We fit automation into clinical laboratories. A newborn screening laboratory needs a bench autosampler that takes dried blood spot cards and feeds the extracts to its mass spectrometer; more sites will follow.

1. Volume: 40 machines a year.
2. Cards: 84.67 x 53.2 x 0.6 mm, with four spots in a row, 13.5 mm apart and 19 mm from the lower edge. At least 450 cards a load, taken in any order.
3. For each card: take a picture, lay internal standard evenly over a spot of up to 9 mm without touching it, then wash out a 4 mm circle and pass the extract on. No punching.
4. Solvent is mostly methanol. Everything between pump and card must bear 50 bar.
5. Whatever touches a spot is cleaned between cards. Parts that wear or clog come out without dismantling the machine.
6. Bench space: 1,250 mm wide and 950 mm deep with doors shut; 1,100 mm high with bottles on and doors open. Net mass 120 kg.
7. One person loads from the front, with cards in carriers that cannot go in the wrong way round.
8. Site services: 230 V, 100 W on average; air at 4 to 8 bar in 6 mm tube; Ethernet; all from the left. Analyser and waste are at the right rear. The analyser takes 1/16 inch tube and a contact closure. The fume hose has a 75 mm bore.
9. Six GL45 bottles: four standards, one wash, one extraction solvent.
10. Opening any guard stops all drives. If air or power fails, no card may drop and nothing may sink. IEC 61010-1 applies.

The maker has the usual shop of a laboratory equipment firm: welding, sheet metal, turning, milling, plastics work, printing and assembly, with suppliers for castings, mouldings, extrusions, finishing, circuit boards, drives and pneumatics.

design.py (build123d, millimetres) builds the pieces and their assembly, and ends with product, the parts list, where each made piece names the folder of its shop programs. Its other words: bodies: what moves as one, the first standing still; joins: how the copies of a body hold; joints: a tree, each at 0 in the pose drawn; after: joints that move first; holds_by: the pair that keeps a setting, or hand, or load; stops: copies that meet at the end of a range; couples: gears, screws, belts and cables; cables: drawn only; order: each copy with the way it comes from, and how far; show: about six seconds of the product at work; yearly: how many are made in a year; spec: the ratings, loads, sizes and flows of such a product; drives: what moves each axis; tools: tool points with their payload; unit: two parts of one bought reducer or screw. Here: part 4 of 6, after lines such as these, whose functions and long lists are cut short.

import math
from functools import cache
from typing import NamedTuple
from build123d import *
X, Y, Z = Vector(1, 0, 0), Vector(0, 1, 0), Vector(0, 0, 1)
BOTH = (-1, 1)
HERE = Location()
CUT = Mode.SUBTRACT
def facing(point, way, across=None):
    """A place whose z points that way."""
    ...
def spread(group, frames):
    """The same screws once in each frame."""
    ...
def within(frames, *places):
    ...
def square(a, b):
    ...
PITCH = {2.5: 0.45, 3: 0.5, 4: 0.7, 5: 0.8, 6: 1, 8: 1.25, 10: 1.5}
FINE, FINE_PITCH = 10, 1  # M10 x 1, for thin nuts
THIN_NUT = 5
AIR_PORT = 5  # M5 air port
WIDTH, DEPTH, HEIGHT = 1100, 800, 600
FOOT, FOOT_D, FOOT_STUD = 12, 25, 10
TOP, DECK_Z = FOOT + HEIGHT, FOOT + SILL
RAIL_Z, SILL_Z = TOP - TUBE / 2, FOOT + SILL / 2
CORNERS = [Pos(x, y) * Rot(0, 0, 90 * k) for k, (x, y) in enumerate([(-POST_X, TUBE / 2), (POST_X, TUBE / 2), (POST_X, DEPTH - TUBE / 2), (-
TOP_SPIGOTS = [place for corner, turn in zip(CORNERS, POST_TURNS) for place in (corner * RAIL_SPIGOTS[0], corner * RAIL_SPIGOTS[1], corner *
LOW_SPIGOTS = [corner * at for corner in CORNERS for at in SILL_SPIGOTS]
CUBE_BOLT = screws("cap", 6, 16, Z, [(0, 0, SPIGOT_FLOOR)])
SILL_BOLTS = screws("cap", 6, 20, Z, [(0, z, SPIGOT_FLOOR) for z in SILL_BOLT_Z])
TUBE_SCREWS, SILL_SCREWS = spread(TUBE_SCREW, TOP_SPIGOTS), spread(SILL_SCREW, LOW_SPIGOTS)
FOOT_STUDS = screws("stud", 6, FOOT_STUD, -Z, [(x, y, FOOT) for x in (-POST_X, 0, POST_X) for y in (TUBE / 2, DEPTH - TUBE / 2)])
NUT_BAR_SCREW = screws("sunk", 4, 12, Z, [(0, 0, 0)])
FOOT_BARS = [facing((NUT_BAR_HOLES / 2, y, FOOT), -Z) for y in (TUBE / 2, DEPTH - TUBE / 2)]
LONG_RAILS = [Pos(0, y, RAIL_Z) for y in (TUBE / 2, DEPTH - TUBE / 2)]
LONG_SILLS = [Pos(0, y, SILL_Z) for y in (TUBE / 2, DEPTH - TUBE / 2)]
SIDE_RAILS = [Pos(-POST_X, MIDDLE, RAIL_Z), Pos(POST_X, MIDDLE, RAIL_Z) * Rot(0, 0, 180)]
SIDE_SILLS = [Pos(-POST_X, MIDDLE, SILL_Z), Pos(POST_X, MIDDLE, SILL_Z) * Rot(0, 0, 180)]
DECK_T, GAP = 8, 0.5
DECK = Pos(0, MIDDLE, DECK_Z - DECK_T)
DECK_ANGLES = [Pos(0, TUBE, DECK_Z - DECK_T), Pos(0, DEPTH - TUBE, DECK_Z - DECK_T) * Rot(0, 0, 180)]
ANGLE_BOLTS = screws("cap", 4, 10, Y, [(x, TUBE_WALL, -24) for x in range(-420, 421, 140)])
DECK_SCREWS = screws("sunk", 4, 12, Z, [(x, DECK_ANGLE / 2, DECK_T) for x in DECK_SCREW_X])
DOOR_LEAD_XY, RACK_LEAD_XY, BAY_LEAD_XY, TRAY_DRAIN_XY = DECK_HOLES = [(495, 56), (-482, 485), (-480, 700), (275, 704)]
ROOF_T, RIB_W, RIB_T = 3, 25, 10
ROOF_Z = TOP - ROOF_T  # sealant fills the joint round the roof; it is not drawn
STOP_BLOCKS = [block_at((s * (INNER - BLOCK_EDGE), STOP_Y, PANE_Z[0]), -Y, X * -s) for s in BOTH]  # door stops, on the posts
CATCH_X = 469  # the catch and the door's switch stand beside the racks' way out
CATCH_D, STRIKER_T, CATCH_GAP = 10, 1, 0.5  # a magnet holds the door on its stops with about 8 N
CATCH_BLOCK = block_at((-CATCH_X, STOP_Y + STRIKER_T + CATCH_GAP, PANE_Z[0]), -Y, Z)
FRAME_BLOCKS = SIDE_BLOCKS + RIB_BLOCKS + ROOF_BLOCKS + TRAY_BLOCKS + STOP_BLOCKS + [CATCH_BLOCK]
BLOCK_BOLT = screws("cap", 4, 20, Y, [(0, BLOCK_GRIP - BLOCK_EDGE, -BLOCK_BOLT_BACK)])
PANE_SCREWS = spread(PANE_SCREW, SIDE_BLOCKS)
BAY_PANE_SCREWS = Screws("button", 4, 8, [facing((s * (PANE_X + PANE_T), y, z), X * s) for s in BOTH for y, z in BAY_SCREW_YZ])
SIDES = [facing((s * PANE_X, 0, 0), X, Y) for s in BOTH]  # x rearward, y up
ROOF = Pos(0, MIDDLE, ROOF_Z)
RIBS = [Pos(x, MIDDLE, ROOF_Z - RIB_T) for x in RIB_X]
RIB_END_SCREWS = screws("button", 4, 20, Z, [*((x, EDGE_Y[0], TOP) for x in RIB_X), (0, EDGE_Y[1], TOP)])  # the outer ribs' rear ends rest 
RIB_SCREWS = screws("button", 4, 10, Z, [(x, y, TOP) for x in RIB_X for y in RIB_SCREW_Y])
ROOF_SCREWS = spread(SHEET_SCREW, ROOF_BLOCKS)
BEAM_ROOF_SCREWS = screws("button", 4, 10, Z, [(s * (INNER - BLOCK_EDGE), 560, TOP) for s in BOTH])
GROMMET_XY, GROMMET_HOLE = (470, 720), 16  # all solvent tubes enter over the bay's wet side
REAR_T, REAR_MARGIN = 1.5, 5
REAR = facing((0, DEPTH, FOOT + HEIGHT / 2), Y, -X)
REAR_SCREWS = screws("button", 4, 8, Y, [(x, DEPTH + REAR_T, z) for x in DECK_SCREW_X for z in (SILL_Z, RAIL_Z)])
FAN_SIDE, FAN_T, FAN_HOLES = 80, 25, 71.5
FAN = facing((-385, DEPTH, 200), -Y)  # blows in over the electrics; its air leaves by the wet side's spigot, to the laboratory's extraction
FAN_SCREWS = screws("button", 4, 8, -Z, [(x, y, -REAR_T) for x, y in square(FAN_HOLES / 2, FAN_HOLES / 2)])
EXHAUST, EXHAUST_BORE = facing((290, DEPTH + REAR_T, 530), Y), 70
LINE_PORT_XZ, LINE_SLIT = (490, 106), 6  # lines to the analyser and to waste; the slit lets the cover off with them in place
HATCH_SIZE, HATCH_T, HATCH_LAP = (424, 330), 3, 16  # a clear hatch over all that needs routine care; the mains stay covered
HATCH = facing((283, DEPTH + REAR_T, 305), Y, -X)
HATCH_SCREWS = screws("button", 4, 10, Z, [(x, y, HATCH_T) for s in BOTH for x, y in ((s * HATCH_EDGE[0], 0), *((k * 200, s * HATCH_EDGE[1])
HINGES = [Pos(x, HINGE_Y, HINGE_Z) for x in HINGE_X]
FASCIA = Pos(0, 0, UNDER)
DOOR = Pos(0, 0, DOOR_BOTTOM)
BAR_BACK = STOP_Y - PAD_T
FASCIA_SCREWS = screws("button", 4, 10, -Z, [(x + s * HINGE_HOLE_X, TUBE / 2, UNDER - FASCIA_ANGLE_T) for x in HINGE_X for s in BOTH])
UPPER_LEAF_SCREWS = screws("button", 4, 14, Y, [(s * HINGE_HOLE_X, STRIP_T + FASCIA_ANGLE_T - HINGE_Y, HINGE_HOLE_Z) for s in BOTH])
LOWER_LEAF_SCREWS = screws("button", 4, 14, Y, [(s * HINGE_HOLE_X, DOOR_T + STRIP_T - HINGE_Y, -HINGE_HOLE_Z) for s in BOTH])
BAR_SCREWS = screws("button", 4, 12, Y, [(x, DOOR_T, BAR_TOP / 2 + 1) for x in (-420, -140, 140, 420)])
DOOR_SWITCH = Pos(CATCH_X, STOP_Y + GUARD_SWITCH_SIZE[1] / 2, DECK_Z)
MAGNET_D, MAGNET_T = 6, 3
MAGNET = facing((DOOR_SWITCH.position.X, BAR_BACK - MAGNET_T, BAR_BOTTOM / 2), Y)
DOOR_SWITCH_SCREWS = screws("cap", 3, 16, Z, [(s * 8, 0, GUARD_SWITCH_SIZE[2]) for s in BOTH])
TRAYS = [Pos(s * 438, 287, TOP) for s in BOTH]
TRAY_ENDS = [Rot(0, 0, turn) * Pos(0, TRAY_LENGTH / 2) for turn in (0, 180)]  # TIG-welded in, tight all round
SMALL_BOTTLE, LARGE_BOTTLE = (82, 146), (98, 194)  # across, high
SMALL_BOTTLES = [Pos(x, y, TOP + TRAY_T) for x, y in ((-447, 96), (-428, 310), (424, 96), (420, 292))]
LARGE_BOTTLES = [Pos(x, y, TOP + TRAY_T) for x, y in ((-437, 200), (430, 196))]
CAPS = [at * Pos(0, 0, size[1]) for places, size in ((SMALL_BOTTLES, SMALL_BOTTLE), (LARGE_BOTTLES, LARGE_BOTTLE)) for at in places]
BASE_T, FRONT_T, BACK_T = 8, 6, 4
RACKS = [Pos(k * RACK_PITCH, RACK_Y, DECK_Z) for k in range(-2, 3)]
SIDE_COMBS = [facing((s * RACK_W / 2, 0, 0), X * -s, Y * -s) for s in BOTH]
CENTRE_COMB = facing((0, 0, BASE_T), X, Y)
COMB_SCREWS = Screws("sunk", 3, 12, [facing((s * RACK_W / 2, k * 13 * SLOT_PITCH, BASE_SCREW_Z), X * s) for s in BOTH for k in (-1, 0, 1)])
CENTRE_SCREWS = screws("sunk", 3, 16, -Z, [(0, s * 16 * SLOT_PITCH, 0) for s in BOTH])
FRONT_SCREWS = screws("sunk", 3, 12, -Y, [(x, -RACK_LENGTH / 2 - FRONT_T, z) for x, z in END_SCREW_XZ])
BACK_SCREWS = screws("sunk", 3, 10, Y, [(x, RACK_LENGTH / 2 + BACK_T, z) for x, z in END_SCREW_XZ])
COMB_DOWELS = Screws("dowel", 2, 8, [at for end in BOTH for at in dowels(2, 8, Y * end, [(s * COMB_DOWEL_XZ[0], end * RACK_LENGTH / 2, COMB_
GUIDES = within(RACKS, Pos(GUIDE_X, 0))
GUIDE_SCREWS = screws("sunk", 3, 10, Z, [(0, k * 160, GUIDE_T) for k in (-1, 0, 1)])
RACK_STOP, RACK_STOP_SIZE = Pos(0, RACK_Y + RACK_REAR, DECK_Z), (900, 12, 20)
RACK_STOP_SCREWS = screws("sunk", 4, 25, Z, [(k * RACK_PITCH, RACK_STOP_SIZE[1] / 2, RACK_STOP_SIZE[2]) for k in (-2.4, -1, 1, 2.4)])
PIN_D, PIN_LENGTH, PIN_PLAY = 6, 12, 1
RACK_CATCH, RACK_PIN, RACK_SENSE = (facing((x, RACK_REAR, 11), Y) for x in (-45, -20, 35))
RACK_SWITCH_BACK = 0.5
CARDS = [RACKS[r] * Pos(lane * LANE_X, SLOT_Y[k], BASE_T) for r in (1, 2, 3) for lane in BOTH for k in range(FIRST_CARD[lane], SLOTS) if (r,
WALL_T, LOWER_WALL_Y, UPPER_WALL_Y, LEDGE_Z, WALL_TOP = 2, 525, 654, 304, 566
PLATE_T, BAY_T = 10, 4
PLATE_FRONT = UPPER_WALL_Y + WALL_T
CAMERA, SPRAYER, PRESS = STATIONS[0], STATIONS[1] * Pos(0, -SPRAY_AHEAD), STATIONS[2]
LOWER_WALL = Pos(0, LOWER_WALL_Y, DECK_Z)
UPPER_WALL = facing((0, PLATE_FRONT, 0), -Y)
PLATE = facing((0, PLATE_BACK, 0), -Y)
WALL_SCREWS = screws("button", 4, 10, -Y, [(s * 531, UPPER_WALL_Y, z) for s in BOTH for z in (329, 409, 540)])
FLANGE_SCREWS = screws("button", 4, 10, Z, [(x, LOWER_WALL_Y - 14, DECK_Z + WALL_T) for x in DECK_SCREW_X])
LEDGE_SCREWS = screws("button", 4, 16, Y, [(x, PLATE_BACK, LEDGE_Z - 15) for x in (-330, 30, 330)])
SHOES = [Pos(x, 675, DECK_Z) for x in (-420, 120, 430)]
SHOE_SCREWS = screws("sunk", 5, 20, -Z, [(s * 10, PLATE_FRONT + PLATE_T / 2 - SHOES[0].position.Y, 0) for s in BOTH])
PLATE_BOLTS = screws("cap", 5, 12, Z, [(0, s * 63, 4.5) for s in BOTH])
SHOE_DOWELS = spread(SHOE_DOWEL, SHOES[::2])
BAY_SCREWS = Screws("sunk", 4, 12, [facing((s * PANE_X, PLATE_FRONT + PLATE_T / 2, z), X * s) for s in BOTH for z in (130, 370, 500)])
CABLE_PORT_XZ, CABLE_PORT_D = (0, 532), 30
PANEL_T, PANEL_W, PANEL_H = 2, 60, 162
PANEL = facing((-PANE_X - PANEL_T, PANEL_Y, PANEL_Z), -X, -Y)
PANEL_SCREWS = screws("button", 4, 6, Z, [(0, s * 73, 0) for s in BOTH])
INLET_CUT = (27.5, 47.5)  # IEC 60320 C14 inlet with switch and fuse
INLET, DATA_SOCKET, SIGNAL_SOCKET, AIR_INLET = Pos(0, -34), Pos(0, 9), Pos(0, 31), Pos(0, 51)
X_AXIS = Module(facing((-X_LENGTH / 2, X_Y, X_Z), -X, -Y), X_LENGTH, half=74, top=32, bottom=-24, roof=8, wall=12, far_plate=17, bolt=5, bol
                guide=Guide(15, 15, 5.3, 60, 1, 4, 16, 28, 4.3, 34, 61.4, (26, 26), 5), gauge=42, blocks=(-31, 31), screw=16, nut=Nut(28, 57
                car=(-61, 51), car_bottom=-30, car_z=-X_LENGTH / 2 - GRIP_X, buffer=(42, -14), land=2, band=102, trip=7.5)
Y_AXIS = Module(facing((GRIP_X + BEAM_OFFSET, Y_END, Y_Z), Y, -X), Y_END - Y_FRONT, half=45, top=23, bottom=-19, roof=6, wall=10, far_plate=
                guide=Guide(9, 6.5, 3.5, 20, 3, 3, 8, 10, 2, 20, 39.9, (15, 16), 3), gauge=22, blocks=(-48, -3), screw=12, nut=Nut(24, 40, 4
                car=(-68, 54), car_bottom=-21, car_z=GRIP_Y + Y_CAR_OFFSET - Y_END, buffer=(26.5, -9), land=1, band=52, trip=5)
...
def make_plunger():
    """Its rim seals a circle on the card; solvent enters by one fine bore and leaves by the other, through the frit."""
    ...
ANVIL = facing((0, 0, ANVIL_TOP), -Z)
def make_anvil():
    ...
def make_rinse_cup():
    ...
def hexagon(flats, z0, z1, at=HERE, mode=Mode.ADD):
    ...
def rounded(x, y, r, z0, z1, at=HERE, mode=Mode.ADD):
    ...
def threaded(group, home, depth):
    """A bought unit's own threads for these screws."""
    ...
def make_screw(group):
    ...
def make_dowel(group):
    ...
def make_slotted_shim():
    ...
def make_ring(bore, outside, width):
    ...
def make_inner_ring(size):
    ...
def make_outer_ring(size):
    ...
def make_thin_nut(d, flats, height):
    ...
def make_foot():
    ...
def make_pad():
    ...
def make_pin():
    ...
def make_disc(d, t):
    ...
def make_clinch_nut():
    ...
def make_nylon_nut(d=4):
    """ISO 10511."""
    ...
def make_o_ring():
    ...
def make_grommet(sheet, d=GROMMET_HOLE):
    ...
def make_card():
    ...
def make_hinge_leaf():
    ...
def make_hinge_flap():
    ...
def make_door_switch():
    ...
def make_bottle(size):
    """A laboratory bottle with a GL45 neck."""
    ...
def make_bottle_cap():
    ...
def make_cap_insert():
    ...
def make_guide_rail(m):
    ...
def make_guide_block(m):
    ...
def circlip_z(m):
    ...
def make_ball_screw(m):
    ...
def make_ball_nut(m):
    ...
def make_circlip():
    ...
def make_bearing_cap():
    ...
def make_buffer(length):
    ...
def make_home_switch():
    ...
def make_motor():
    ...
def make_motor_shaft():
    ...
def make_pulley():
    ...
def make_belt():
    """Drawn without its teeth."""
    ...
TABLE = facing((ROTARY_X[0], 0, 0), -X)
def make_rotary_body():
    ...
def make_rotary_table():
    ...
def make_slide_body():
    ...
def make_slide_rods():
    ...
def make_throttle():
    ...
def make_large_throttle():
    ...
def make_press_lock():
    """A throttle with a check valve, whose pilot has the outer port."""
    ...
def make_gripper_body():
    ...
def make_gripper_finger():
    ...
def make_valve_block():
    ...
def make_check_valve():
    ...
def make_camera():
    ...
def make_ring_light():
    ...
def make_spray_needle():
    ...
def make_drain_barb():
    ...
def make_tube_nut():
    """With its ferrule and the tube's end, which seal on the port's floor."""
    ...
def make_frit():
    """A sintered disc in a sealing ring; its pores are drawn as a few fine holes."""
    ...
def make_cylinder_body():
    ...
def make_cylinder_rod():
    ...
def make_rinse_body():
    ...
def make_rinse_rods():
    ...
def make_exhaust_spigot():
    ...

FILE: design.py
@cache
def make_fan():
    with BuildPart() as fan:
        rounded(FAN_SIDE, FAN_SIDE, 4, 0, FAN_T)
        rod(FAN_SIDE - 4, 0, FAN_T, mode=CUT)
        rod(32, 0, FAN_T - 2)
        for across in ((FAN_SIDE, 4), (4, FAN_SIDE)):
            slab(*across, (0, 3))
        with Locations((0, 0, 13)):
            with PolarLocations(25, 7):
                Box(22, 1.2, 18, rotation=(35, 0, 0))
        threaded(FAN_SCREWS, HERE, 2)
    return fan.part


@cache
def make_inlet():
    w, h = INLET_CUT
    with BuildPart() as inlet:
        rounded(w + 3.5, h + 4, 2, 0, 3)
        rounded(w - 0.2, h - 0.2, 1, -28, 0)
        for s in BOTH:
            slab((s * (w / 2 - 1), s * (w / 2 + 0.5)), 10, (-PANEL_T - 3, -PANEL_T))  # its snaps
        slab(24, (-22, -5), (-14, 3), CUT)
        rod(2, -14, -2, [Pos(x, y) for x, y in ((-7, -15), (7, -15), (0, -11))])
        slab(20, (8, 20), (0, 6))  # the rocker
    return inlet.part


@cache
def make_bulkhead(d, behind):
    """A round socket with its collar in front of the panel; its nut is a separate piece."""
    with BuildPart() as socket:
        turned((0, -behind), (d, -behind), (d, 0), (d + 4, 0), (d + 4, 3), (d - 4, 3), (d - 4, -6), (0, -6))
    return socket.part


@cache
def make_panel_nut(d):
    with BuildPart() as nut:
        hexagon(d + 3, 0, 3)
        rod(d, 0, 3, mode=CUT)
    return nut.part


# ======== Where each copy stands

PLACES = {
    # Frame
    "Left post": CORNERS[0::2],
    "Right post": CORNERS[1::2],
    "Front rail": LONG_RAILS[:1],
    "Rear rail": LONG_RAILS[1:],
    "Side rail": SIDE_RAILS,
    "Front sill": LONG_SILLS[:1],
    "Rear sill": LONG_SILLS[1:],
    "Side sill": SIDE_SILLS,
    "Corner cube": within(CORNERS, Pos(0, 0, RAIL_Z)),
    "Top spigot": TOP_SPIGOTS,
    "Sill spigot": LOW_SPIGOTS,
    "Post plug": within(CORNERS, Pos(0, 0, FOOT)),
    "Cube bolt": spread(CUBE_BOLT, TOP_SPIGOTS).at,
    "Sill bolt": spread(SILL_BOLTS, LOW_SPIGOTS).at,
    "Tube screw": TUBE_SCREWS.at,
    "Sill screw": SILL_SCREWS.at,
    "Nut bar": HANGER_BARS + FOOT_BARS,
    "Nut bar screw": spread(NUT_BAR_SCREW, HANGER_BARS + FOOT_BARS).at,
    "Foot": FOOT_STUDS.at,
    "Deck angle": DECK_ANGLES,
    "Angle bolt": spread(ANGLE_BOLTS, DECK_ANGLES).at,
    "Deck": [DECK],
    "Deck screw": spread(DECK_SCREWS, DECK_ANGLES).at,
    "Deck grommet": [Pos(x, y, DECK_Z - DECK_T) for x, y in DECK_HOLES],
    "Pane block": FRAME_BLOCKS + within([CAMERA], *HOOD_BLOCKS),
    "Block bolt": spread(BLOCK_BOLT, FRAME_BLOCKS + within([CAMERA], *HOOD_BLOCKS)).at,
    # Panes, roof and partition
    "Left pane": SIDES[:1],
    "Right pane": SIDES[1:],
    "Pane screw": PANE_SCREWS.at,
    "Bay pane screw": BAY_PANE_SCREWS.at,
    "Left bay side": SIDES[:1],
    "Right bay side": SIDES[1:],
    "Bay screw": BAY_SCREWS.at,
    "Roof": [ROOF],
    "Roof rib": RIBS,
    "Rib end screw": RIB_END_SCREWS.at,
    "Rib screw": RIB_SCREWS.at,
    "Roof screw": ROOF_SCREWS.at,
    "Beam roof screw": BEAM_ROOF_SCREWS.at,
    "Roof grommet": [Pos(*GROMMET_XY, ROOF_Z)],
    "Rear cover": [REAR],
    "Rear screw": REAR_SCREWS.at,
    "Rear grommet": [facing((LINE_PORT_XZ[0], DEPTH, LINE_PORT_XZ[1]), Y)],
    "Exhaust spigot": [EXHAUST],
    "Hatch": [HATCH],
    "Hatch screw": spread(HATCH_SCREWS, [HATCH]).at,
    "Hatch nut": within(spread(HATCH_SCREWS, [HATCH]).at, Pos(0, 0, -HATCH_T - REAR_T) * Rot(180, 0, 0)),
    "Hatch magnet": HATCH_MAGNETS,
    "Hatch switch": [HATCH_SWITCH, COVER_SWITCH],
    "Hatch switch screw": spread(DOOR_SWITCH_SCREWS, [HATCH_SWITCH]).at,
    "Cover switch screw": spread(COVER_SWITCH_SCREWS, [COVER_SWITCH]).at,
    "Cover switch nut": spread(DOOR_SWITCH_SCREWS, [COVER_SWITCH]).at,
    "Divider": [HERE],
    "Divider screw": DIVIDER_SCREWS.at,
    "Divider grommet": DIVIDER_PORTS,
    "Lower wall": [LOWER_WALL],
    "Upper wall": [UPPER_WALL],
    "Module plate": [PLATE],
    "Wall screw": WALL_SCREWS.at,
    "Flange screw": FLANGE_SCREWS.at,
    "Ledge screw": LEDGE_SCREWS.at,
    "Plate shoe": SHOES,
    "Shoe screw": spread(SHOE_SCREWS, SHOES).at,
    "Shoe dowel": SHOE_DOWELS.at,
    "Plate bolt": spread(PLATE_BOLTS, SHOES).at,
    "Ledge nut": within(LEDGE_SCREWS.at, Pos(0, 0, -PLATE_T - WALL_T) * Rot(180, 0, 0)),
    "Plate grommet": [facing((CABLE_PORT_XZ[0], PLATE_FRONT, CABLE_PORT_XZ[1]), Y)],
    # Door
    "Fascia": [FASCIA],
    "Fascia angle": [FASCIA],
    "Fascia screw": FASCIA_SCREWS.at,
    "Hinge leaf": HINGES,
    "Hinge flap": HINGES,
    "Leaf screw": spread(UPPER_LEAF_SCREWS, HINGES).at,
    "Flap screw": spread(LOWER_LEAF_SCREWS, HINGES).at,
    "Door pane": [DOOR],
    "Door strip": [DOOR],
    "Door bar": [DOOR],
    "Bar screw": spread(BAR_SCREWS, [DOOR]).at,
    "Door magnet": [DOOR * MAGNET],
    "Catch magnet": [CATCH_BLOCK],
    "Striker": [DOOR * facing((-CATCH_X, BAR_BACK, 0), Y)],
    "Door pad": within(STOP_BLOCKS, Rot(180, 0, 0)),
    "Door switch": [DOOR_SWITCH],
    "Door switch screw": spread(DOOR_SWITCH_SCREWS, [DOOR_SWITCH]).at,
    "Guard switch": GUARD_SWITCHES,
    "Guard switch screw": GUARD_SWITCH_SCREWS.at,
    "Pane magnet": PANE_MAGNETS,
    "Roof magnet": [ROOF_MAGNET],
    # Trays and bottles
    "Bottle tray": TRAYS,
    "Bottle tray end": within(TRAYS, *TRAY_ENDS),
    "Small bottle": SMALL_BOTTLES,
    "Large bottle": LARGE_BOTTLES,
    "Bottle cap": CAPS,
    "Cap insert": CAPS,
    # Racks
    "Rack base": RACKS,
    "Side comb": within(RACKS, *SIDE_COMBS),
    "Centre comb": within(RACKS, CENTRE_COMB),
    "Rack front": RACKS,
    "Rack back": RACKS,
    "Comb screw": spread(COMB_SCREWS, RACKS).at,
    "Comb dowel": spread(COMB_DOWELS, RACKS).at,
    "Centre screw": spread(CENTRE_SCREWS, RACKS).at,
    "Front screw": spread(FRONT_SCREWS, RACKS).at,
    "Back screw": spread(BACK_SCREWS, RACKS).at,
    "Rack striker": within(RACKS, RACK_CATCH),
    "Rack guide": GUIDES,
    "Guide screw": spread(GUIDE_SCREWS, GUIDES).at,
    "Rack stop": [RACK_STOP],
    "Rack stop screw": spread(RACK_STOP_SCREWS, [RACK_STOP]).at,
    "Rack pin": within(RACKS, RACK_PIN * Pos(0, 0, PIN_LENGTH - BACK_T) * Rot(180, 0, 0)),
    "Rack magnet": within(RACKS, RACK_CATCH * Pos(0, 0, STRIKER_T + CATCH_GAP)),
    "Rack switch": within(RACKS, RACK_SENSE * Pos(0, 0, RACK_SWITCH_BACK)),
    "Rack switch nut": within(RACKS, RACK_SENSE * Pos(0, 0, RACK_STOP_SIZE[1])),
    "Card": CARDS + [HEAD * Pos(0, 0, HELD_CARD_Z)],
    # X module
    "X beam": [X_AXIS.home],
    "X bearing plate": [X_AXIS.home],
    "X end plate": [X_AXIS.home * Pos(0, 0, -X_AXIS.length)],
    "X carriage": [X_CARRIAGE],
    "X rail": within([X_AXIS.home], *rails_at(X_AXIS)),

    "X block": within([X_CARRIAGE], *blocks_at(X_AXIS)),
    "X rail screw": spread(rail_screws(X_AXIS), [X_AXIS.home]).at,
    "X block screw": spread(block_screws(X_AXIS), [X_CARRIAGE]).at,
    "X ball screw": [X_AXIS.home],
    "X ball nut": [X_CARRIAGE],
    "X nut screw": spread(nut_screws(X_AXIS), [X_CARRIAGE]).at,
    "X near bolt": spread(near_bolts(X_AXIS), [X_AXIS.home]).at,
    "X far bolt": spread(far_bolts(X_AXIS), [X_AXIS.home]).at,
    "X band": [X_AXIS.home],
    "X band screw": spread(band_screws(X_AXIS), [X_AXIS.home]).at,
    "X saddle": [X_CARRIAGE],
    "Saddle screw": spread(SADDLE_SCREWS, [X_CARRIAGE]).at,
    "Saddle dowel": spread(SADDLE_DOWELS, [X_CARRIAGE]).at,
    # Y module
    "Y beam": [Y_AXIS.home],
    "Y bearing plate": [Y_AXIS.home],
    "Y end plate": [Y_AXIS.home * Pos(0, 0, -Y_AXIS.length)],
    "Y carriage": [Y_CARRIAGE],
    "Y rail": within([Y_AXIS.home], *rails_at(Y_AXIS)),
    "Y block": within([Y_CARRIAGE], *blocks_at(Y_AXIS)),
    "Y rail screw": spread(rail_screws(Y_AXIS), [Y_AXIS.home]).at,
    "Y block screw": spread(block_screws(Y_AXIS), [Y_CARRIAGE]).at,
    "Y ball screw": [Y_AXIS.home],
    "Y ball nut": [Y_CARRIAGE],
    "Y nut screw": spread(nut_screws(Y_AXIS), [Y_CARRIAGE]).at,
    "Y near bolt": spread(near_bolts(Y_AXIS), [Y_AXIS.home]).at,
    "Y far bolt": spread(far_bolts(Y_AXIS), [Y_AXIS.home]).at,
    "Y band": [Y_AXIS.home],
    "Y band screw": spread(band_screws(Y_AXIS), [Y_AXIS.home]).at,
    "Y table": [HEAD],
    "Table screw": spread(TABLE_SCREWS, [HEAD]).at,
    "Table dowel": spread(TABLE_DOWELS, [HEAD]).at,
    # What both modules share
    "Fixed inner ring": within(DRIVE_ENDS, *[Pos(0, 0, BEARING_LIP + k * FIXED_BEARING[2]) for k in (0, 1)]),
    "Fixed outer ring": within(DRIVE_ENDS, *[Pos(0, 0, BEARING_LIP + k * FIXED_BEARING[2]) for k in (0, 1)]),
    "Floating inner ring": [m.home * Pos(0, 0, -m.length - FLOATING_BEARING[2]) for m in MODULES],
    "Floating outer ring": [m.home * Pos(0, 0, -m.length - FLOATING_BEARING[2]) for m in MODULES],
    "Lock nut": within(DRIVE_ENDS, Pos(0, 0, BEARING_PLATE_T)),
    "Shim": within(DRIVE_ENDS, Pos(0, 0, BEARING_PLATE_T - SHIM)),
    "Seat shim": within(DRIVE_ENDS, Pos(0, 0, BEARING_PLATE_T - SHIM)),
    "Circlip": [m.home * Pos(0, 0, circlip_z(m)) for m in MODULES],
    "Bearing cap": [m.home * Pos(0, 0, -m.length - m.far_plate) for m in MODULES],
    "Buffer": [m.home * at for m in MODULES for at in near_buffers(m).at],
    "Far buffer": [m.home * at for m in MODULES for at in far_buffers(m).at],
    "End dowel": [m.home * at for m in MODULES for at in near_dowels(m).at + far_dowels(m).at],
    "Home switch": [m.home * switches_at(m)[0] for m in MODULES],
    "Limit switch": [m.home * switches_at(m)[1] for m in MODULES],
    "Switch nut": [m.home * at for m in MODULES for at, _ in switch_seats(m)],
    "Motor plate": within(DRIVE_ENDS, Pos(0, 0, BEARING_PLATE_T)),
    "Motor plate screw": spread(MOTOR_PLATE_SCREWS, DRIVE_ENDS).at,
    "Motor": within(DRIVE_ENDS, MOTOR),
    "Motor shaft": within(DRIVE_ENDS, MOTOR),
    "Motor screw": spread(MOTOR_SCREWS, DRIVE_ENDS).at,
    "Motor nut": within(spread(MOTOR_SCREWS, DRIVE_ENDS).at, Pos(0, 0, -MOTOR_PLATE_T - MOTOR_FLANGE) * Rot(180, 0, 0)),
    "Pulley": within(DRIVE_ENDS, *PULLEYS),
    "Set screw": spread(SET_SCREW, within(DRIVE_ENDS, *PULLEYS)).at,
    "Belt": within(DRIVE_ENDS, Pos(0, 0, BELT_Z)),
    "Belt cover": within(DRIVE_ENDS, Pos(0, 0, MOTOR_PLATE_FACE)),
    "Belt cover screw": spread(BELT_COVER_SCREWS, DRIVE_ENDS).at,
    "Hanger shim": within(HANGER_BOLTS.at[2:], Pos(0, 0, -X_AXIS.far_plate - HANGER_SHIM) * Rot(0, 0, 180)),
    "Hanger bolt": HANGER_BOLTS.at,
    "Hanger dowel": HANGER_DOWELS.at,
    "Beam bolt": spread(BEAM_BOLTS, [Y_AXIS.home]).at,
    "Beam dowel": spread(BEAM_DOWELS, [Y_AXIS.home]).at,
    "End plate screw": spread(END_PLATE_SCREWS, [Y_AXIS.home]).at,
    "Chain duct": [DUCT],
    "Duct screw": spread(DUCT_SCREWS, [DUCT]).at,
    "Chain trough": [TROUGH],
    "Trough screw": spread(TROUGH_SCREWS, [TROUGH]).at,
    "X chain driver": [X_DRIVER],
    "X driver screw": spread(X_DRIVER_SCREWS, [X_DRIVER]).at,
    # Head
    "Head bracket": [HEAD],
    "Head bolt": spread(HEAD_BOLTS, [HEAD]).at,
    "Bracket dowel": spread(BRACKET_DOWELS, [HEAD]).at,
    "Y chain driver": [HEAD],
    "Y driver screw": spread(Y_DRIVER_SCREWS, [HEAD]).at,
    "Rotary body": [HEAD],
    "Rotary table": [HEAD * TABLE],
    "Rotary screw": spread(ROTARY_SCREWS, [HEAD]).at,
    "Head cover": [HEAD],
    "Cover spacer": spread(COVER_FRONT_SCREWS, [HEAD]).at,
    "Cover front screw": spread(COVER_FRONT_SCREWS, [HEAD]).at,
    "Cover side screw": spread(COVER_SIDE_SCREWS, [HEAD]).at,
    "Valve block": [HEAD * HEAD_VALVES, BAY_VALVES],
    "Valve screw": spread(VALVE_SCREWS, [HEAD * HEAD_VALVES, BAY_VALVES]).at,
    "Check valve": within([HEAD], *CHECKS),
    "Check valve screw": spread(CHECK_SCREWS, within([HEAD], *CHECKS)).at,
    "Swivel disc": [HEAD * DISC],
    "Disc screw": spread(DISC_SCREWS, [HEAD]).at,
    "Slide body": [HEAD],
    "Slide rods": [HEAD],
    "Slide screw": spread(SLIDE_SCREWS, [HEAD]).at,
    "Slide dowel": spread(SLIDE_DOWELS, [HEAD]).at,
    "Throttle": within([HEAD], *THROTTLES, *GRIPPER_THROTTLES),
    "Swivel throttle": within([HEAD], *SWIVEL_THROTTLES),
    "Gripper adapter": [HEAD],
    "Yoke screw": spread(YOKE_SCREWS, [HEAD]).at,
    "Gripper screw": spread(GRIPPER_SCREWS, [HEAD]).at,
    "Yoke dowel": spread(YOKE_DOWELS, [HEAD]).at,
    "Gripper dowel": spread(GRIPPER_DOWELS, [HEAD]).at,
    "Gripper body": [HEAD],
    "Gripper finger": within([HEAD], *JAWS),
    "Jaw bar": within([HEAD], *JAWS),
    "Jaw fork": within([HEAD], *JAWS),
    "Finger screw": spread(FINGER_SCREW, within([HEAD], *JAWS)).at,
    "Fork screw": spread(FORK_SCREWS, within([HEAD], *JAWS)).at,
    # Stations
    "Camera bracket": [CAMERA],
    "Camera bracket screw": spread(CAMERA_BRACKET_SCREWS, [CAMERA]).at,
    "Camera": [CAMERA * LENS],
    "Camera screw": spread(CAMERA_SCREWS, [CAMERA * LENS]).at,
    "Ring light": [CAMERA * LENS * Pos(0, 0, -LENS_LENGTH)],
    "Camera hood": [CAMERA],
    "Hood screw": spread(HOOD_SCREWS, [CAMERA]).at,
    "Spray bracket": within([SPRAYER], *SPRAY_BRACKETS),
    "Spray screw": spread(SPRAY_SCREWS, within([SPRAYER], *SPRAY_BRACKETS)).at,
    "Spray nozzle": [SPRAYER],
    "Spray cup": [SPRAYER * SPRAY_BRACKETS[1]],
    "Spray nut": [SPRAYER * at * Pos(0, 0, SPRAY_Z + ANGLE_T) for at in SPRAY_BRACKETS],
    "Spray needle": [SPRAYER * Pos(0, 0, NOZZLE_TOP)],
    "Spray throttle": [SPRAYER * NOZZLE_AIR],
    "Drain barb": [SPRAYER * facing((0, 0, -NOZZLE_TOP), -Z), PRESS * facing((DRAIN_X, 0, ANVIL_BLOCK_Z[1]), -Z)],
    "Press head": [PRESS],
    "Anvil block": [PRESS],
    "Tie pillar": [PRESS * Pos(s * PILLAR_XY[0], PILLAR_XY[1], ANVIL_BLOCK_Z[1]) for s in BOTH],
    "Press screw": spread(PRESS_SCREWS, [PRESS]).at,
    "Tie bolt": spread(TIE_BOLTS, [PRESS]).at,
    "Cylinder bolt": spread(CYLINDER_BOLTS, [PRESS]).at,
    "Press bush": [PRESS * Pos(0, 0, PRESS_HEAD_Z[0])],
    "Cylinder body": [PRESS * Pos(0, 0, PRESS_HEAD_Z[1])],
    "Press throttle": within([PRESS * Pos(0, 0, PRESS_HEAD_Z[1])], PRESS_THROTTLES[1]),
    "Press lock": within([PRESS * Pos(0, 0, PRESS_HEAD_Z[1])], PRESS_THROTTLES[0]),
    "Cylinder rod": [PRESS * Pos(0, 0, PRESS_HEAD_Z[1])],
    "Ram": [RAM],
    "Plunger": [PLUNGER],
    "Plunger screw": spread(PLUNGER_SCREW, [PLUNGER]).at,
    "Key pin": spread(KEY_PIN, [PRESS]).at,
    "Frit": [PLUNGER * FRIT],
    "Anvil": [PRESS * ANVIL],
    "Rinse cup": [PRESS * Pos(0, 0, ANVIL_BLOCK_Z[1])],
    "Anvil seal": [PRESS * Pos(0, 0, ANVIL_BLOCK_Z[1] + CUP_FLOOR - O_RING_SEAT[1] / 2)],
    "Tube nut": within([PLUNGER], *PLUNGER_PORTS),
    "Paddle cylinder": [PRESS],
    "Paddle rods": [PRESS],
    "Paddle cylinder screw": spread(RINSE_SCREWS, [PRESS]).at,
    "Paddle throttle": within([PRESS], *RINSE_THROTTLES),
    "Paddle arm": [PRESS],
    "Arm screw": spread(ARM_SCREWS, [PRESS]).at,
    "Wash paddle": [PRESS * PADDLE],
    "Paddle screw": spread(PADDLE_SCREWS, [PRESS]).at,
    # Rear bay
    "Pump": PUMPS,
    "Pump plunger": PUMPS,
    "Pump screw": spread(PUMP_SCREWS, PUMPS).at,
    "Relief valve": RELIEFS,
    "Relief valve screw": spread(RELIEF_SCREWS, RELIEFS).at,
    "Injection valve": [INJECTOR],
    "Injection valve screw": spread(INJECTOR_SCREWS, [INJECTOR]).at,
    "Drip tray": [DRIP_TRAY],
    "Drip tray end": within([DRIP_TRAY], *DRIP_ENDS),
    "Tray drain": [TRAY_DRAIN],
    "Drain nut": [TRAY_DRAIN * Pos(0, 0, -4)],
    "Leak sensor": [LEAK_SENSOR],
    "Regulator": [REGULATOR],
    "Regulator screw": spread(REGULATOR_SCREWS, [REGULATOR]).at,
    "Dump valve": [DUMP_VALVE],
    "Dump valve screw": spread(RELIEF_SCREWS, [DUMP_VALVE]).at,
    "Power supply": [SUPPLY],
    "Supply screw": spread(SUPPLY_SCREWS, [SUPPLY]).at,
    "Supply carrier": [SUPPLY],
    "Carrier screw": spread(CARRIER_SCREWS, [SUPPLY]).at,
    "Motor driver": DRIVERS,
    "Motor driver screw": spread(DRIVER_SCREWS, DRIVERS).at,
    "Safety relay": [SAFETY_RELAY],
    "Relay screw": spread(RELAY_SCREWS, [SAFETY_RELAY]).at,
    "Controller board": [BOARD],
    "Standoff": within([BOARD_SEAT], *STANDOFF_STUDS.at),
    "Board screw": spread(BOARD_SCREWS, [BOARD]).at,
    "Device server": [SERVER],
    "Server screw": spread(SERVER_SCREWS, [SERVER]).at,
    "Earth bar": [EARTH_BAR],
    "Earth bar screw": spread(EARTH_BAR_SCREWS, [EARTH_BAR]).at,
    "Toothed washer": EARTHS + COVER_EARTHS,
    "Earth tag": within(EARTHS + COVER_EARTHS, Pos(0, 0, BITE_T)),
    "Earth screw": spread(EARTH_SCREW, EARTHS).at,
    "Earth stud": spread(EARTH_STUD, EARTH_STUDS).at,
    "Bay stud": BAY_STUD.at,
    "Earth nut": within(COVER_EARTHS, Pos(0, 0, BITE_T + TAG_T)),
    "Fan": [FAN],
    "Fan screw": spread(FAN_SCREWS, [FAN, EXHAUST]).at,
    "Connector plate": [PANEL],
    "Connector plate screw": spread(PANEL_SCREWS, [PANEL]).at,
    "Mains inlet": [PANEL * INLET],
    "Data socket": [PANEL * DATA_SOCKET],
    "Data socket nut": [PANEL * DATA_SOCKET * Pos(0, 0, -PANEL_T - 3)],
    "Signal socket": [PANEL * SIGNAL_SOCKET],
    "Signal socket nut": [PANEL * SIGNAL_SOCKET * Pos(0, 0, -PANEL_T - 3)],
    "Air inlet": [PANEL * AIR_INLET],
    "Air inlet nut": [PANEL * AIR_INLET * Pos(0, 0, -PANEL_T - 3)],
}


# ======== Words for the product

PROFILE, BAR, SHEET, WETTED = "aluminium 6063-T6", "aluminium 6061-T6", "aluminium 5052-H32", "stainless steel 316"
SLATE, RED, RACK, SATIN, BLACK = (f"{colour} anodised" for colour in ("#66799a", "#d0202c", "#262523", "#d6d6d4", "#1b1b1c"))
BLUE, GRAPHITE, GLOSS, BARE, SMOKED = "#3f56ad paint", "#383c42 paint", "black paint", "aluminium", "#47423f plastic"
STEEL, GROUND, DARK_SCREW, RUBBER, PLASTIC = "stainless steel", "ground steel", "blackened steel", "black rubber", "black plastic"
# Five hinges hold 15 N m against the door's 10.5, so that 26 N shuts it; they lift freely, and let go over the last 15 degrees.
HINGE = "one-way torque hinge 50 x 58, 3 N m, free near shut, for M4"
GUARD_SWITCH = "two-channel magnetic safety switch 24 V 0.1 A, normally open"
STRIKER = "self-adhesive steel disc 12 x 1, for a magnet"
SPINDLE_BEARING = "angular contact ball bearing 7000, 10 x 26 x 8, matched back to back with light preload"
THROTTLE = "one-way flow control elbow M5, for 4 mm tube"
X_GUIDE = "profile rail and carriage 15, standard, 974 long, 11.4 kN"
Y_GUIDE = "profile rail and carriage miniature 9, long, 552 long, 2.55 kN"
X_SCREW = "ball screw and nut 16 x 10, thread 976 long, 10.8 kN"
Y_SCREW = "ball screw and nut 12 x 10, thread 562 long, 3 kN"
STEPPER = "closed-loop stepper motor NEMA 23, 1.2 N m, 2.8 A, with a 1000-line encoder"
ROTARY = "air rotary table actuator, rack and pinion, bore 18, 1.8 N m, 90 degrees, with adjustable shock absorbers and magnetic switches"
SLIDE = "twin-rod air cylinder 12 x 60, rods 8, with magnetic switches"
GRIPPER = "self-centring parallel gripper with one air cylinder, fingers tied by rack and pinion, 2.5 mm and 20 N each, closed by a spring, with magnetic switches"
CYLINDER = "compact air cylinder 50 x 25, round rod with spanner flats and inside thread M10, with a pilot and magnetic switches"
PADDLE_CYLINDER = "twin-rod air cylinder 10 x 30, rods 6, with magnetic switches"
PUMP = "syringe pump with selector valve and stepper motor, stroke 30, 0.38 mL, 50 bar, 24 V 15 W"


def made(folder, material, finish, **more):
    return {"folder": folder, "material": material, "finish": finish, **more}


def bought(what, material=None, finish=None, grams=None, threads=None, **more):
    entry = {"bought": what, "material": material, "finish": finish, "grams": grams, "threads": threads, **more}
    return {key: value for key, value in entry.items() if value is not None}


def fastener(group, finish=None):
    standard = {"cap": "ISO4762", "button": "ISO7380", "sunk": "ISO10642", "set": "ISO4026", "dowel": "ISO2338"}[group.head]
    return bought(f"{standard} {'' if group.head == 'dowel' else 'M'}{group.d}x{group.length}", finish=finish)


def thread(is_male, d, z0, z1, pitch=None, at=HERE):
    ends = [[round(v, 3) for v in (at * Pos(0, 0, z)).position] for z in (z0, z1)]
    return {"male": is_male, "d": d, "pitch": pitch or PITCH[d], "from": ends[0], "to": ends[1]}


def male(d, z0, z1, pitch=None):
    return [thread(True, d, z0, z1, pitch)]


def bore(d, z0, z1, pitch=None):
    return [thread(False, d, z0, z1, pitch)]


def female(group, home, grip, past):
    """The threads that these screws find, so far under their heads and so far past their tips."""
    return [thread(False, group.d, -grip, -group.length - past, at=at) for at in seats(group, home)]


def ports(places, d=AIR_PORT, depth=3.5, pitch=None):
    return [thread(False, d, 0, -depth, pitch, at) for at in places]


def proximity_switch():
    return bought("inductive proximity switch M8 x 1, 2 mm on any metal, 24 V PNP", "stainless steel", STEEL, 7, male(SWITCH_D, 0, SWITCH_LENGTH - 4, 1))


def block_threads(g):
    return [thread(False, g.thread, g.rise, g.rise - g.deep, at=Pos(a, b)) for a, b in square(g.holes[1] / 2, g.holes[0] / 2)]


if __name__ == "__main__":
    assembly = Compound(children=[
        *[at * make_left_post() for at in PLACES["Left post"]],  # Left post
        *[at * make_right_post() for at in PLACES["Right post"]],  # Right post
        *[at * make_front_rail() for at in PLACES["Front rail"]],  # Front rail
        *[at * make_rear_rail() for at in PLACES["Rear rail"]],  # Rear rail
        *[at * make_side_rail() for at in PLACES["Side rail"]],  # Side rail
        *[at * make_front_sill() for at in PLACES["Front sill"]],  # Front sill
        *[at * make_rear_sill() for at in PLACES["Rear sill"]],  # Rear sill
        *[at * make_side_sill() for at in PLACES["Side sill"]],  # Side sill
        *[at * make_corner_cube() for at in PLACES["Corner cube"]],  # Corner cube
        *[at * make_top_spigot() for at in PLACES["Top spigot"]],  # Top spigot
        *[at * make_sill_spigot() for at in PLACES["Sill spigot"]],  # Sill spigot
        *[at * make_post_plug() for at in PLACES["Post plug"]],  # Post plug
        *[at * make_screw(CUBE_BOLT) for at in PLACES["Cube bolt"]],  # Cube bolt
        *[at * make_screw(SILL_BOLTS) for at in PLACES["Sill bolt"]],  # Sill bolt
        *[at * make_screw(TUBE_SCREWS) for at in PLACES["Tube screw"]],  # Tube screw
        *[at * make_screw(SILL_SCREWS) for at in PLACES["Sill screw"]],  # Sill screw
        *[at * make_nut_bar() for at in PLACES["Nut bar"]],  # Nut bar
        *[at * make_screw(NUT_BAR_SCREW) for at in PLACES["Nut bar screw"]],  # Nut bar screw
        *[at * make_foot() for at in PLACES["Foot"]],  # Foot
        *[at * make_deck_angle() for at in PLACES["Deck angle"]],  # Deck angle
        *[at * make_screw(ANGLE_BOLTS) for at in PLACES["Angle bolt"]],  # Angle bolt
        *[at * make_deck() for at in PLACES["Deck"]],  # Deck
        *[at * make_screw(DECK_SCREWS) for at in PLACES["Deck screw"]],  # Deck screw
        *[at * make_grommet(DECK_T) for at in PLACES["Deck grommet"]],  # Deck grommet
        *[at * make_pane_block() for at in PLACES["Pane block"]],  # Pane block
        *[at * make_screw(BLOCK_BOLT) for at in PLACES["Block bolt"]],  # Block bolt
        *[at * make_left_pane() for at in PLACES["Left pane"]],  # Left pane
        *[at * make_right_pane() for at in PLACES["Right pane"]],  # Right pane
        *[at * make_screw(PANE_SCREWS) for at in PLACES["Pane screw"]],  # Pane screw
        *[at * make_screw(BAY_PANE_SCREWS) for at in PLACES["Bay pane screw"]],  # Bay pane screw
        *[at * make_left_bay_side() for at in PLACES["Left bay side"]],  # Left bay side
        *[at * make_right_bay_side() for at in PLACES["Right bay side"]],  # Right bay side
        *[at * make_screw(BAY_SCREWS) for at in PLACES["Bay screw"]],  # Bay screw
        *[at * make_roof() for at in PLACES["Roof"]],  # Roof
        *[at * make_roof_rib() for at in PLACES["Roof rib"]],  # Roof rib
        *[at * make_screw(RIB_END_SCREWS) for at in PLACES["Rib end screw"]],  # Rib end screw
        *[at * make_screw(RIB_SCREWS) for at in PLACES["Rib screw"]],  # Rib screw
        *[at * make_screw(ROOF_SCREWS) for at in PLACES["Roof screw"]],  # Roof screw
        *[at * make_screw(BEAM_ROOF_SCREWS) for at in PLACES["Beam roof screw"]],  # Beam roof screw
        *[at * make_grommet(ROOF_T) for at in PLACES["Roof grommet"]],  # Roof grommet
        *[at * make_rear_cover() for at in PLACES["Rear cover"]],  # Rear cover
        *[at * make_screw(REAR_SCREWS) for at in PLACES["Rear screw"]],  # Rear screw
        *[at * make_grommet(REAR_T) for at in PLACES["Rear grommet"]],  # Rear grommet
        *[at * make_exhaust_spigot() for at in PLACES["Exhaust spigot"]],  # Exhaust spigot
        *[at * make_hatch() for at in PLACES["Hatch"]],  # Hatch
        *[at * make_screw(HATCH_SCREWS) for at in PLACES["Hatch screw"]],  # Hatch screw
        *[at * make_clinch_nut() for at in PLACES["Hatch nut"]],  # Hatch nut
        *[at * make_disc(MAGNET_D, HATCH_MAGNET_T) for at in PLACES["Hatch magnet"]],  # Hatch magnet
        *[at * make_door_switch() for at in PLACES["Hatch switch"]],  # Hatch switch
        *[at * make_screw(DOOR_SWITCH_SCREWS) for at in PLACES["Hatch switch screw"]],  # Hatch switch screw
        *[at * make_screw(COVER_SWITCH_SCREWS) for at in PLACES["Cover switch screw"]],  # Cover switch screw
        *[at * make_nylon_nut(COVER_SWITCH_SCREWS.d) for at in PLACES["Cover switch nut"]],  # Cover switch nut
        *[at * make_divider() for at in PLACES["Divider"]],  # Divider
        *[at * make_screw(DIVIDER_SCREWS) for at in PLACES["Divider screw"]],  # Divider screw
        *[at * make_grommet(DIVIDER_T, CABLE_PORT_D) for at in PLACES["Divider grommet"]],  # Divider grommet

        *[at * make_lower_wall() for at in PLACES["Lower wall"]],  # Lower wall
        *[at * make_upper_wall() for at in PLACES["Upper wall"]],  # Upper wall
        *[at * make_module_plate() for at in PLACES["Module plate"]],  # Module plate
        *[at * make_screw(WALL_SCREWS) for at in PLACES["Wall screw"]],  # Wall screw
        *[at * make_screw(FLANGE_SCREWS) for at in PLACES["Flange screw"]],  # Flange screw
        *[at * make_screw(LEDGE_SCREWS) for at in PLACES["Ledge screw"]],  # Ledge screw
        *[at * make_plate_shoe() for at in PLACES["Plate shoe"]],  # Plate shoe
        *[at * make_screw(SHOE_SCREWS) for at in PLACES["Shoe screw"]],  # Shoe screw
        *[at * make_dowel(SHOE_DOWELS) for at in PLACES["Shoe dowel"]],  # Shoe dowel
        *[at * make_screw(PLATE_BOLTS) for at in PLACES["Plate bolt"]],  # Plate bolt
        *[at * make_clinch_nut() for at in PLACES["Ledge nut"]],  # Ledge nut
        *[at * make_grommet(PLATE_T, CABLE_PORT_D) for at in PLACES["Plate grommet"]],  # Plate grommet
        *[at * make_fascia() for at in PLACES["Fascia"]],  # Fascia
        *[at * make_fascia_angle() for at in PLACES["Fascia angle"]],  # Fascia angle
        *[at * make_screw(FASCIA_SCREWS) for at in PLACES["Fascia screw"]],  # Fascia screw
        *[at * make_hinge_leaf() for at in PLACES["Hinge leaf"]],  # Hinge leaf
        *[at * make_hinge_flap() for at in PLACES["Hinge flap"]],  # Hinge flap
        *[at * make_screw(UPPER_LEAF_SCREWS) for at in PLACES["Leaf screw"]],  # Leaf screw
        *[at * make_screw(LOWER_LEAF_SCREWS) for at in PLACES["Flap screw"]],  # Flap screw
        *[at * make_door_pane() for at in PLACES["Door pane"]],  # Door pane
        *[at * make_door_strip() for at in PLACES["Door strip"]],  # Door strip
        *[at * make_door_bar() for at in PLACES["Door bar"]],  # Door bar
        *[at * make_screw(BAR_SCREWS) for at in PLACES["Bar screw"]],  # Bar screw
        *[at * make_disc(MAGNET_D, MAGNET_T) for at in PLACES["Door magnet"]],  # Door magnet
        *[at * make_disc(CATCH_D, MAGNET_T) for at in PLACES["Catch magnet"]],  # Catch magnet
        *[at * make_disc(CATCH_D + 2, STRIKER_T) for at in PLACES["Striker"]],  # Striker
        *[at * make_pad() for at in PLACES["Door pad"]],  # Door pad
        *[at * make_door_switch() for at in PLACES["Door switch"]],  # Door switch
        *[at * make_screw(DOOR_SWITCH_SCREWS) for at in PLACES["Door switch screw"]],  # Door switch screw
        *[at * make_door_switch() for at in PLACES["Guard switch"]],  # Guard switch
        *[at * make_screw(GUARD_SWITCH_SCREWS) for at in PLACES["Guard switch screw"]],  # Guard switch screw
        *[at * make_disc(MAGNET_D, HATCH_MAGNET_T) for at in PLACES["Pane magnet"]],  # Pane magnet
        *[at * make_disc(MAGNET_D, MAGNET_T) for at in PLACES["Roof magnet"]],  # Roof magnet
        *[at * make_bottle_tray() for at in PLACES["Bottle tray"]],  # Bottle tray
        *[at * make_bottle_tray_end() for at in PLACES["Bottle tray end"]],  # Bottle tray end
        *[at * make_bottle(SMALL_BOTTLE) for at in PLACES["Small bottle"]],  # Small bottle
        *[at * make_bottle(LARGE_BOTTLE) for at in PLACES["Large bottle"]],  # Large bottle
        *[at * make_bottle_cap() for at in PLACES["Bottle cap"]],  # Bottle cap
        *[at * make_cap_insert() for at in PLACES["Cap insert"]],  # Cap insert
        *[at * make_rack_base() for at in PLACES["Rack base"]],  # Rack base
        *[at * make_side_comb() for at in PLACES["Side comb"]],  # Side comb
        *[at * make_centre_comb() for at in PLACES["Centre comb"]],  # Centre comb
        *[at * make_rack_front() for at in PLACES["Rack front"]],  # Rack front
        *[at * make_rack_back() for at in PLACES["Rack back"]],  # Rack back
        *[at * make_screw(COMB_SCREWS) for at in PLACES["Comb screw"]],  # Comb screw
        *[at * make_dowel(COMB_DOWELS) for at in PLACES["Comb dowel"]],  # Comb dowel
        *[at * make_screw(CENTRE_SCREWS) for at in PLACES["Centre screw"]],  # Centre screw
        *[at * make_screw(FRONT_SCREWS) for at in PLACES["Front screw"]],  # Front screw
        *[at * make_screw(BACK_SCREWS) for at in PLACES["Back screw"]],  # Back screw
        *[at * make_disc(CATCH_D + 2, STRIKER_T) for at in PLACES["Rack striker"]],  # Rack striker
        *[at * make_rack_guide() for at in PLACES["Rack guide"]],  # Rack guide
        *[at * make_screw(GUIDE_SCREWS) for at in PLACES["Guide screw"]],  # Guide screw
        *[at * make_rack_stop() for at in PLACES["Rack stop"]],  # Rack stop
        *[at * make_screw(RACK_STOP_SCREWS) for at in PLACES["Rack stop screw"]],  # Rack stop screw
        *[at * make_pin() for at in PLACES["Rack pin"]],  # Rack pin
        *[at * make_disc(CATCH_D, MAGNET_T) for at in PLACES["Rack magnet"]],  # Rack magnet
        *[at * make_home_switch() for at in PLACES["Rack switch"]],  # Rack switch
        *[at * make_thin_nut(SWITCH_D, 13, 4) for at in PLACES["Rack switch nut"]],  # Rack switch nut
        *[at * make_card() for at in PLACES["Card"]],  # Card
        *[at * make_x_beam() for at in PLACES["X beam"]],  # X beam
        *[at * make_x_bearing_plate() for at in PLACES["X bearing plate"]],  # X bearing plate
        *[at * make_x_end_plate() for at in PLACES["X end plate"]],  # X end plate
        *[at * make_x_carriage() for at in PLACES["X carriage"]],  # X carriage
        *[at * make_guide_rail(X_AXIS) for at in PLACES["X rail"]],  # X rail
        *[at * make_guide_block(X_AXIS) for at in PLACES["X block"]],  # X block
        *[at * make_screw(rail_screws(X_AXIS)) for at in PLACES["X rail screw"]],  # X rail screw
        *[at * make_screw(block_screws(X_AXIS)) for at in PLACES["X block screw"]],  # X block screw
        *[at * make_ball_screw(X_AXIS) for at in PLACES["X ball screw"]],  # X ball screw
        *[at * make_ball_nut(X_AXIS) for at in PLACES["X ball nut"]],  # X ball nut
        *[at * make_screw(nut_screws(X_AXIS)) for at in PLACES["X nut screw"]],  # X nut screw
        *[at * make_screw(near_bolts(X_AXIS)) for at in PLACES["X near bolt"]],  # X near bolt
        *[at * make_screw(far_bolts(X_AXIS)) for at in PLACES["X far bolt"]],  # X far bolt
        *[at * make_x_band() for at in PLACES["X band"]],  # X band
        *[at * make_screw(band_screws(X_AXIS)) for at in PLACES["X band screw"]],  # X band screw
        *[at * make_x_saddle() for at in PLACES["X saddle"]],  # X saddle
        *[at * make_screw(SADDLE_SCREWS) for at in PLACES["Saddle screw"]],  # Saddle screw
        *[at * make_dowel(SADDLE_DOWELS) for at in PLACES["Saddle dowel"]],  # Saddle dowel
        *[at * make_y_beam() for at in PLACES["Y beam"]],  # Y beam
        *[at * make_y_bearing_plate() for at in PLACES["Y bearing plate"]],  # Y bearing plate
        *[at * make_y_end_plate() for at in PLACES["Y end plate"]],  # Y end plate
        *[at * make_y_carriage() for at in PLACES["Y carriage"]],  # Y carriage
        *[at * make_guide_rail(Y_AXIS) for at in PLACES["Y rail"]],  # Y rail
        *[at * make_guide_block(Y_AXIS) for at in PLACES["Y block"]],  # Y block
        *[at * make_screw(rail_screws(Y_AXIS)) for at in PLACES["Y rail screw"]],  # Y rail screw
        *[at * make_screw(block_screws(Y_AXIS)) for at in PLACES["Y block screw"]],  # Y block screw
        *[at * make_ball_screw(Y_AXIS) for at in PLACES["Y ball screw"]],  # Y ball screw
        *[at * make_ball_nut(Y_AXIS) for at in PLACES["Y ball nut"]],  # Y ball nut
        *[at * make_screw(nut_screws(Y_AXIS)) for at in PLACES["Y nut screw"]],  # Y nut screw
        *[at * make_screw(near_bolts(Y_AXIS)) for at in PLACES["Y near bolt"]],  # Y near bolt
        *[at * make_screw(far_bolts(Y_AXIS)) for at in PLACES["Y far bolt"]],  # Y far bolt
        *[at * make_y_band() for at in PLACES["Y band"]],  # Y band
        *[at * make_screw(band_screws(Y_AXIS)) for at in PLACES["Y band screw"]],  # Y band screw
        *[at * make_y_table() for at in PLACES["Y table"]],  # Y table
        *[at * make_screw(TABLE_SCREWS) for at in PLACES["Table screw"]],  # Table screw
        *[at * make_dowel(TABLE_DOWELS) for at in PLACES["Table dowel"]],  # Table dowel
        *[at * make_inner_ring(FIXED_BEARING) for at in PLACES["Fixed inner ring"]],  # Fixed inner ring
        *[at * make_outer_ring(FIXED_BEARING) for at in PLACES["Fixed outer ring"]],  # Fixed outer ring
        *[at * make_inner_ring(FLOATING_BEARING) for at in PLACES["Floating inner ring"]],  # Floating inner ring
        *[at * make_outer_ring(FLOATING_BEARING) for at in PLACES["Floating outer ring"]],  # Floating outer ring
        *[at * make_thin_nut(FINE, 16, THIN_NUT) for at in PLACES["Lock nut"]],  # Lock nut
        *[at * make_ring(FINE, 14, SHIM) for at in PLACES["Shim"]],  # Shim
        *[at * make_ring(22, FIXED_BEARING[1] - 0.1, SHIM + SHIM_NIP) for at in PLACES["Seat shim"]],  # Seat shim
        *[at * make_circlip() for at in PLACES["Circlip"]],  # Circlip
        *[at * make_bearing_cap() for at in PLACES["Bearing cap"]],  # Bearing cap
        *[at * make_buffer(BUFFER_L) for at in PLACES["Buffer"]],  # Buffer
        *[at * make_buffer(FAR_BUFFER_L) for at in PLACES["Far buffer"]],  # Far buffer
        *[at * make_dowel(near_dowels(X_AXIS)) for at in PLACES["End dowel"]],  # End dowel
        *[at * make_home_switch() for at in PLACES["Home switch"]],  # Home switch
        *[at * make_home_switch() for at in PLACES["Limit switch"]],  # Limit switch
        *[at * make_thin_nut(SWITCH_D, 13, 4) for at in PLACES["Switch nut"]],  # Switch nut
        *[at * make_motor_plate() for at in PLACES["Motor plate"]],  # Motor plate
        *[at * make_screw(MOTOR_PLATE_SCREWS) for at in PLACES["Motor plate screw"]],  # Motor plate screw
        *[at * make_motor() for at in PLACES["Motor"]],  # Motor
        *[at * make_motor_shaft() for at in PLACES["Motor shaft"]],  # Motor shaft
        *[at * make_screw(MOTOR_SCREWS) for at in PLACES["Motor screw"]],  # Motor screw
        *[at * make_nylon_nut() for at in PLACES["Motor nut"]],  # Motor nut
        *[at * make_pulley() for at in PLACES["Pulley"]],  # Pulley
        *[at * make_screw(SET_SCREW) for at in PLACES["Set screw"]],  # Set screw
        *[at * make_belt() for at in PLACES["Belt"]],  # Belt
        *[at * make_belt_cover() for at in PLACES["Belt cover"]],  # Belt cover
        *[at * make_screw(BELT_COVER_SCREWS) for at in PLACES["Belt cover screw"]],  # Belt cover screw
        *[at * make_slotted_shim() for at in PLACES["Hanger shim"]],  # Hanger shim
        *[at * make_screw(HANGER_BOLTS) for at in PLACES["Hanger bolt"]],  # Hanger bolt
        *[at * make_dowel(HANGER_DOWELS) for at in PLACES["Hanger dowel"]],  # Hanger dowel
        *[at * make_screw(BEAM_BOLTS) for at in PLACES["Beam bolt"]],  # Beam bolt
        *[at * make_dowel(BEAM_DOWELS) for at in PLACES["Beam dowel"]],  # Beam dowel
        *[at * make_screw(END_PLATE_SCREWS) for at in PLACES["End plate screw"]],  # End plate screw
        *[at * make_chain_duct() for at in PLACES["Chain duct"]],  # Chain duct
        *[at * make_screw(DUCT_SCREWS) for at in PLACES["Duct screw"]],  # Duct screw
        *[at * make_chain_trough() for at in PLACES["Chain trough"]],  # Chain trough
        *[at * make_screw(TROUGH_SCREWS) for at in PLACES["Trough screw"]],  # Trough screw
        *[at * make_x_chain_driver() for at in PLACES["X chain driver"]],  # X chain driver
        *[at * make_screw(X_DRIVER_SCREWS) for at in PLACES["X driver screw"]],  # X driver screw
        *[at * make_head_bracket() for at in PLACES["Head bracket"]],  # Head bracket
        *[at * make_screw(HEAD_BOLTS) for at in PLACES["Head bolt"]],  # Head bolt
        *[at * make_dowel(BRACKET_DOWELS) for at in PLACES["Bracket dowel"]],  # Bracket dowel
        *[at * make_y_chain_driver() for at in PLACES["Y chain driver"]],  # Y chain driver
        *[at * make_screw(Y_DRIVER_SCREWS) for at in PLACES["Y driver screw"]],  # Y driver screw
        *[at * make_rotary_body() for at in PLACES["Rotary body"]],  # Rotary body
        *[at * make_rotary_table() for at in PLACES["Rotary table"]],  # Rotary table
        *[at * make_screw(ROTARY_SCREWS) for at in PLACES["Rotary screw"]],  # Rotary screw
        *[at * make_head_cover() for at in PLACES["Head cover"]],  # Head cover
        *[at * make_cover_spacer() for at in PLACES["Cover spacer"]],  # Cover spacer
        *[at * make_screw(COVER_FRONT_SCREWS) for at in PLACES["Cover front screw"]],  # Cover front screw
        *[at * make_screw(COVER_SIDE_SCREWS) for at in PLACES["Cover side screw"]],  # Cover side screw
        *[at * make_valve_block() for at in PLACES["Valve block"]],  # Valve block
        *[at * make_screw(VALVE_SCREWS) for at in PLACES["Valve screw"]],  # Valve screw
        *[at * make_check_valve() for at in PLACES["Check valve"]],  # Check valve
        *[at * make_screw(CHECK_SCREWS) for at in PLACES["Check valve screw"]],  # Check valve screw
        *[at * make_swivel_disc() for at in PLACES["Swivel disc"]],  # Swivel disc
        *[at * make_screw(DISC_SCREWS) for at in PLACES["Disc screw"]],  # Disc screw
        *[at * make_slide_body() for at in PLACES["Slide body"]],  # Slide body
        *[at * make_slide_rods() for at in PLACES["Slide rods"]],  # Slide rods
        *[at * make_screw(SLIDE_SCREWS) for at in PLACES["Slide screw"]],  # Slide screw
        *[at * make_dowel(SLIDE_DOWELS) for at in PLACES["Slide dowel"]],  # Slide dowel
        *[at * make_throttle() for at in PLACES["Throttle"]],  # Throttle
        *[at * make_throttle() for at in PLACES["Swivel throttle"]],  # Swivel throttle
        *[at * make_gripper_adapter() for at in PLACES["Gripper adapter"]],  # Gripper adapter
        *[at * make_screw(YOKE_SCREWS) for at in PLACES["Yoke screw"]],  # Yoke screw
        *[at * make_screw(GRIPPER_SCREWS) for at in PLACES["Gripper screw"]],  # Gripper screw
        *[at * make_dowel(YOKE_DOWELS) for at in PLACES["Yoke dowel"]],  # Yoke dowel
        *[at * make_dowel(GRIPPER_DOWELS) for at in PLACES["Gripper dowel"]],  # Gripper dowel
        *[at * make_gripper_body() for at in PLACES["Gripper body"]],  # Gripper body
        *[at * make_gripper_finger() for at in PLACES["Gripper finger"]],  # Gripper finger
        *[at * make_jaw_bar() for at in PLACES["Jaw bar"]],  # Jaw bar
        *[at * make_jaw_fork() for at in PLACES["Jaw fork"]],  # Jaw fork
        *[at * make_screw(FINGER_SCREW) for at in PLACES["Finger screw"]],  # Finger screw
        *[at * make_screw(FORK_SCREWS) for at in PLACES["Fork screw"]],  # Fork screw
        *[at * make_camera_bracket() for at in PLACES["Camera bracket"]],  # Camera bracket
        *[at * make_screw(CAMERA_BRACKET_SCREWS) for at in PLACES["Camera bracket screw"]],  # Camera bracket screw
        *[at * make_camera() for at in PLACES["Camera"]],  # Camera
        *[at * make_screw(CAMERA_SCREWS) for at in PLACES["Camera screw"]],  # Camera screw
        *[at * make_ring_light() for at in PLACES["Ring light"]],  # Ring light
        *[at * make_camera_hood() for at in PLACES["Camera hood"]],  # Camera hood
        *[at * make_screw(HOOD_SCREWS) for at in PLACES["Hood screw"]],  # Hood screw
        *[at * make_spray_bracket() for at in PLACES["Spray bracket"]],  # Spray bracket
        *[at * make_screw(SPRAY_SCREWS) for at in PLACES["Spray screw"]],  # Spray screw
        *[at * make_spray_nozzle() for at in PLACES["Spray nozzle"]],  # Spray nozzle
        *[at * make_spray_cup() for at in PLACES["Spray cup"]],  # Spray cup
        *[at * make_thin_nut(FINE, 16, THIN_NUT) for at in PLACES["Spray nut"]],  # Spray nut
        *[at * make_spray_needle() for at in PLACES["Spray needle"]],  # Spray needle
        *[at * make_throttle() for at in PLACES["Spray throttle"]],  # Spray throttle
        *[at * make_drain_barb() for at in PLACES["Drain barb"]],  # Drain barb
        *[at * make_press_head() for at in PLACES["Press head"]],  # Press head
        *[at * make_anvil_block() for at in PLACES["Anvil block"]],  # Anvil block
        *[at * make_tie_pillar() for at in PLACES["Tie pillar"]],  # Tie pillar
        *[at * make_screw(PRESS_SCREWS) for at in PLACES["Press screw"]],  # Press screw
        *[at * make_screw(TIE_BOLTS) for at in PLACES["Tie bolt"]],  # Tie bolt
        *[at * make_screw(CYLINDER_BOLTS) for at in PLACES["Cylinder bolt"]],  # Cylinder bolt
        *[at * make_ring(BUSH[0] + 0.02, BUSH[1] + 0.04, BUSH[2]) for at in PLACES["Press bush"]],  # Press bush
        *[at * make_cylinder_body() for at in PLACES["Cylinder body"]],  # Cylinder body
        *[at * make_large_throttle() for at in PLACES["Press throttle"]],  # Press throttle
        *[at * make_press_lock() for at in PLACES["Press lock"]],  # Press lock
        *[at * make_cylinder_rod() for at in PLACES["Cylinder rod"]],  # Cylinder rod
        *[at * make_ram() for at in PLACES["Ram"]],  # Ram
        *[at * make_plunger() for at in PLACES["Plunger"]],  # Plunger
        *[at * make_screw(PLUNGER_SCREW) for at in PLACES["Plunger screw"]],  # Plunger screw
        *[at * make_dowel(KEY_PIN) for at in PLACES["Key pin"]],  # Key pin
        *[at * make_frit() for at in PLACES["Frit"]],  # Frit
        *[at * make_anvil() for at in PLACES["Anvil"]],  # Anvil
        *[at * make_rinse_cup() for at in PLACES["Rinse cup"]],  # Rinse cup
        *[at * make_o_ring() for at in PLACES["Anvil seal"]],  # Anvil seal
        *[at * make_tube_nut() for at in PLACES["Tube nut"]],  # Tube nut
        *[at * make_rinse_body() for at in PLACES["Paddle cylinder"]],  # Paddle cylinder
        *[at * make_rinse_rods() for at in PLACES["Paddle rods"]],  # Paddle rods
        *[at * make_screw(RINSE_SCREWS) for at in PLACES["Paddle cylinder screw"]],  # Paddle cylinder screw
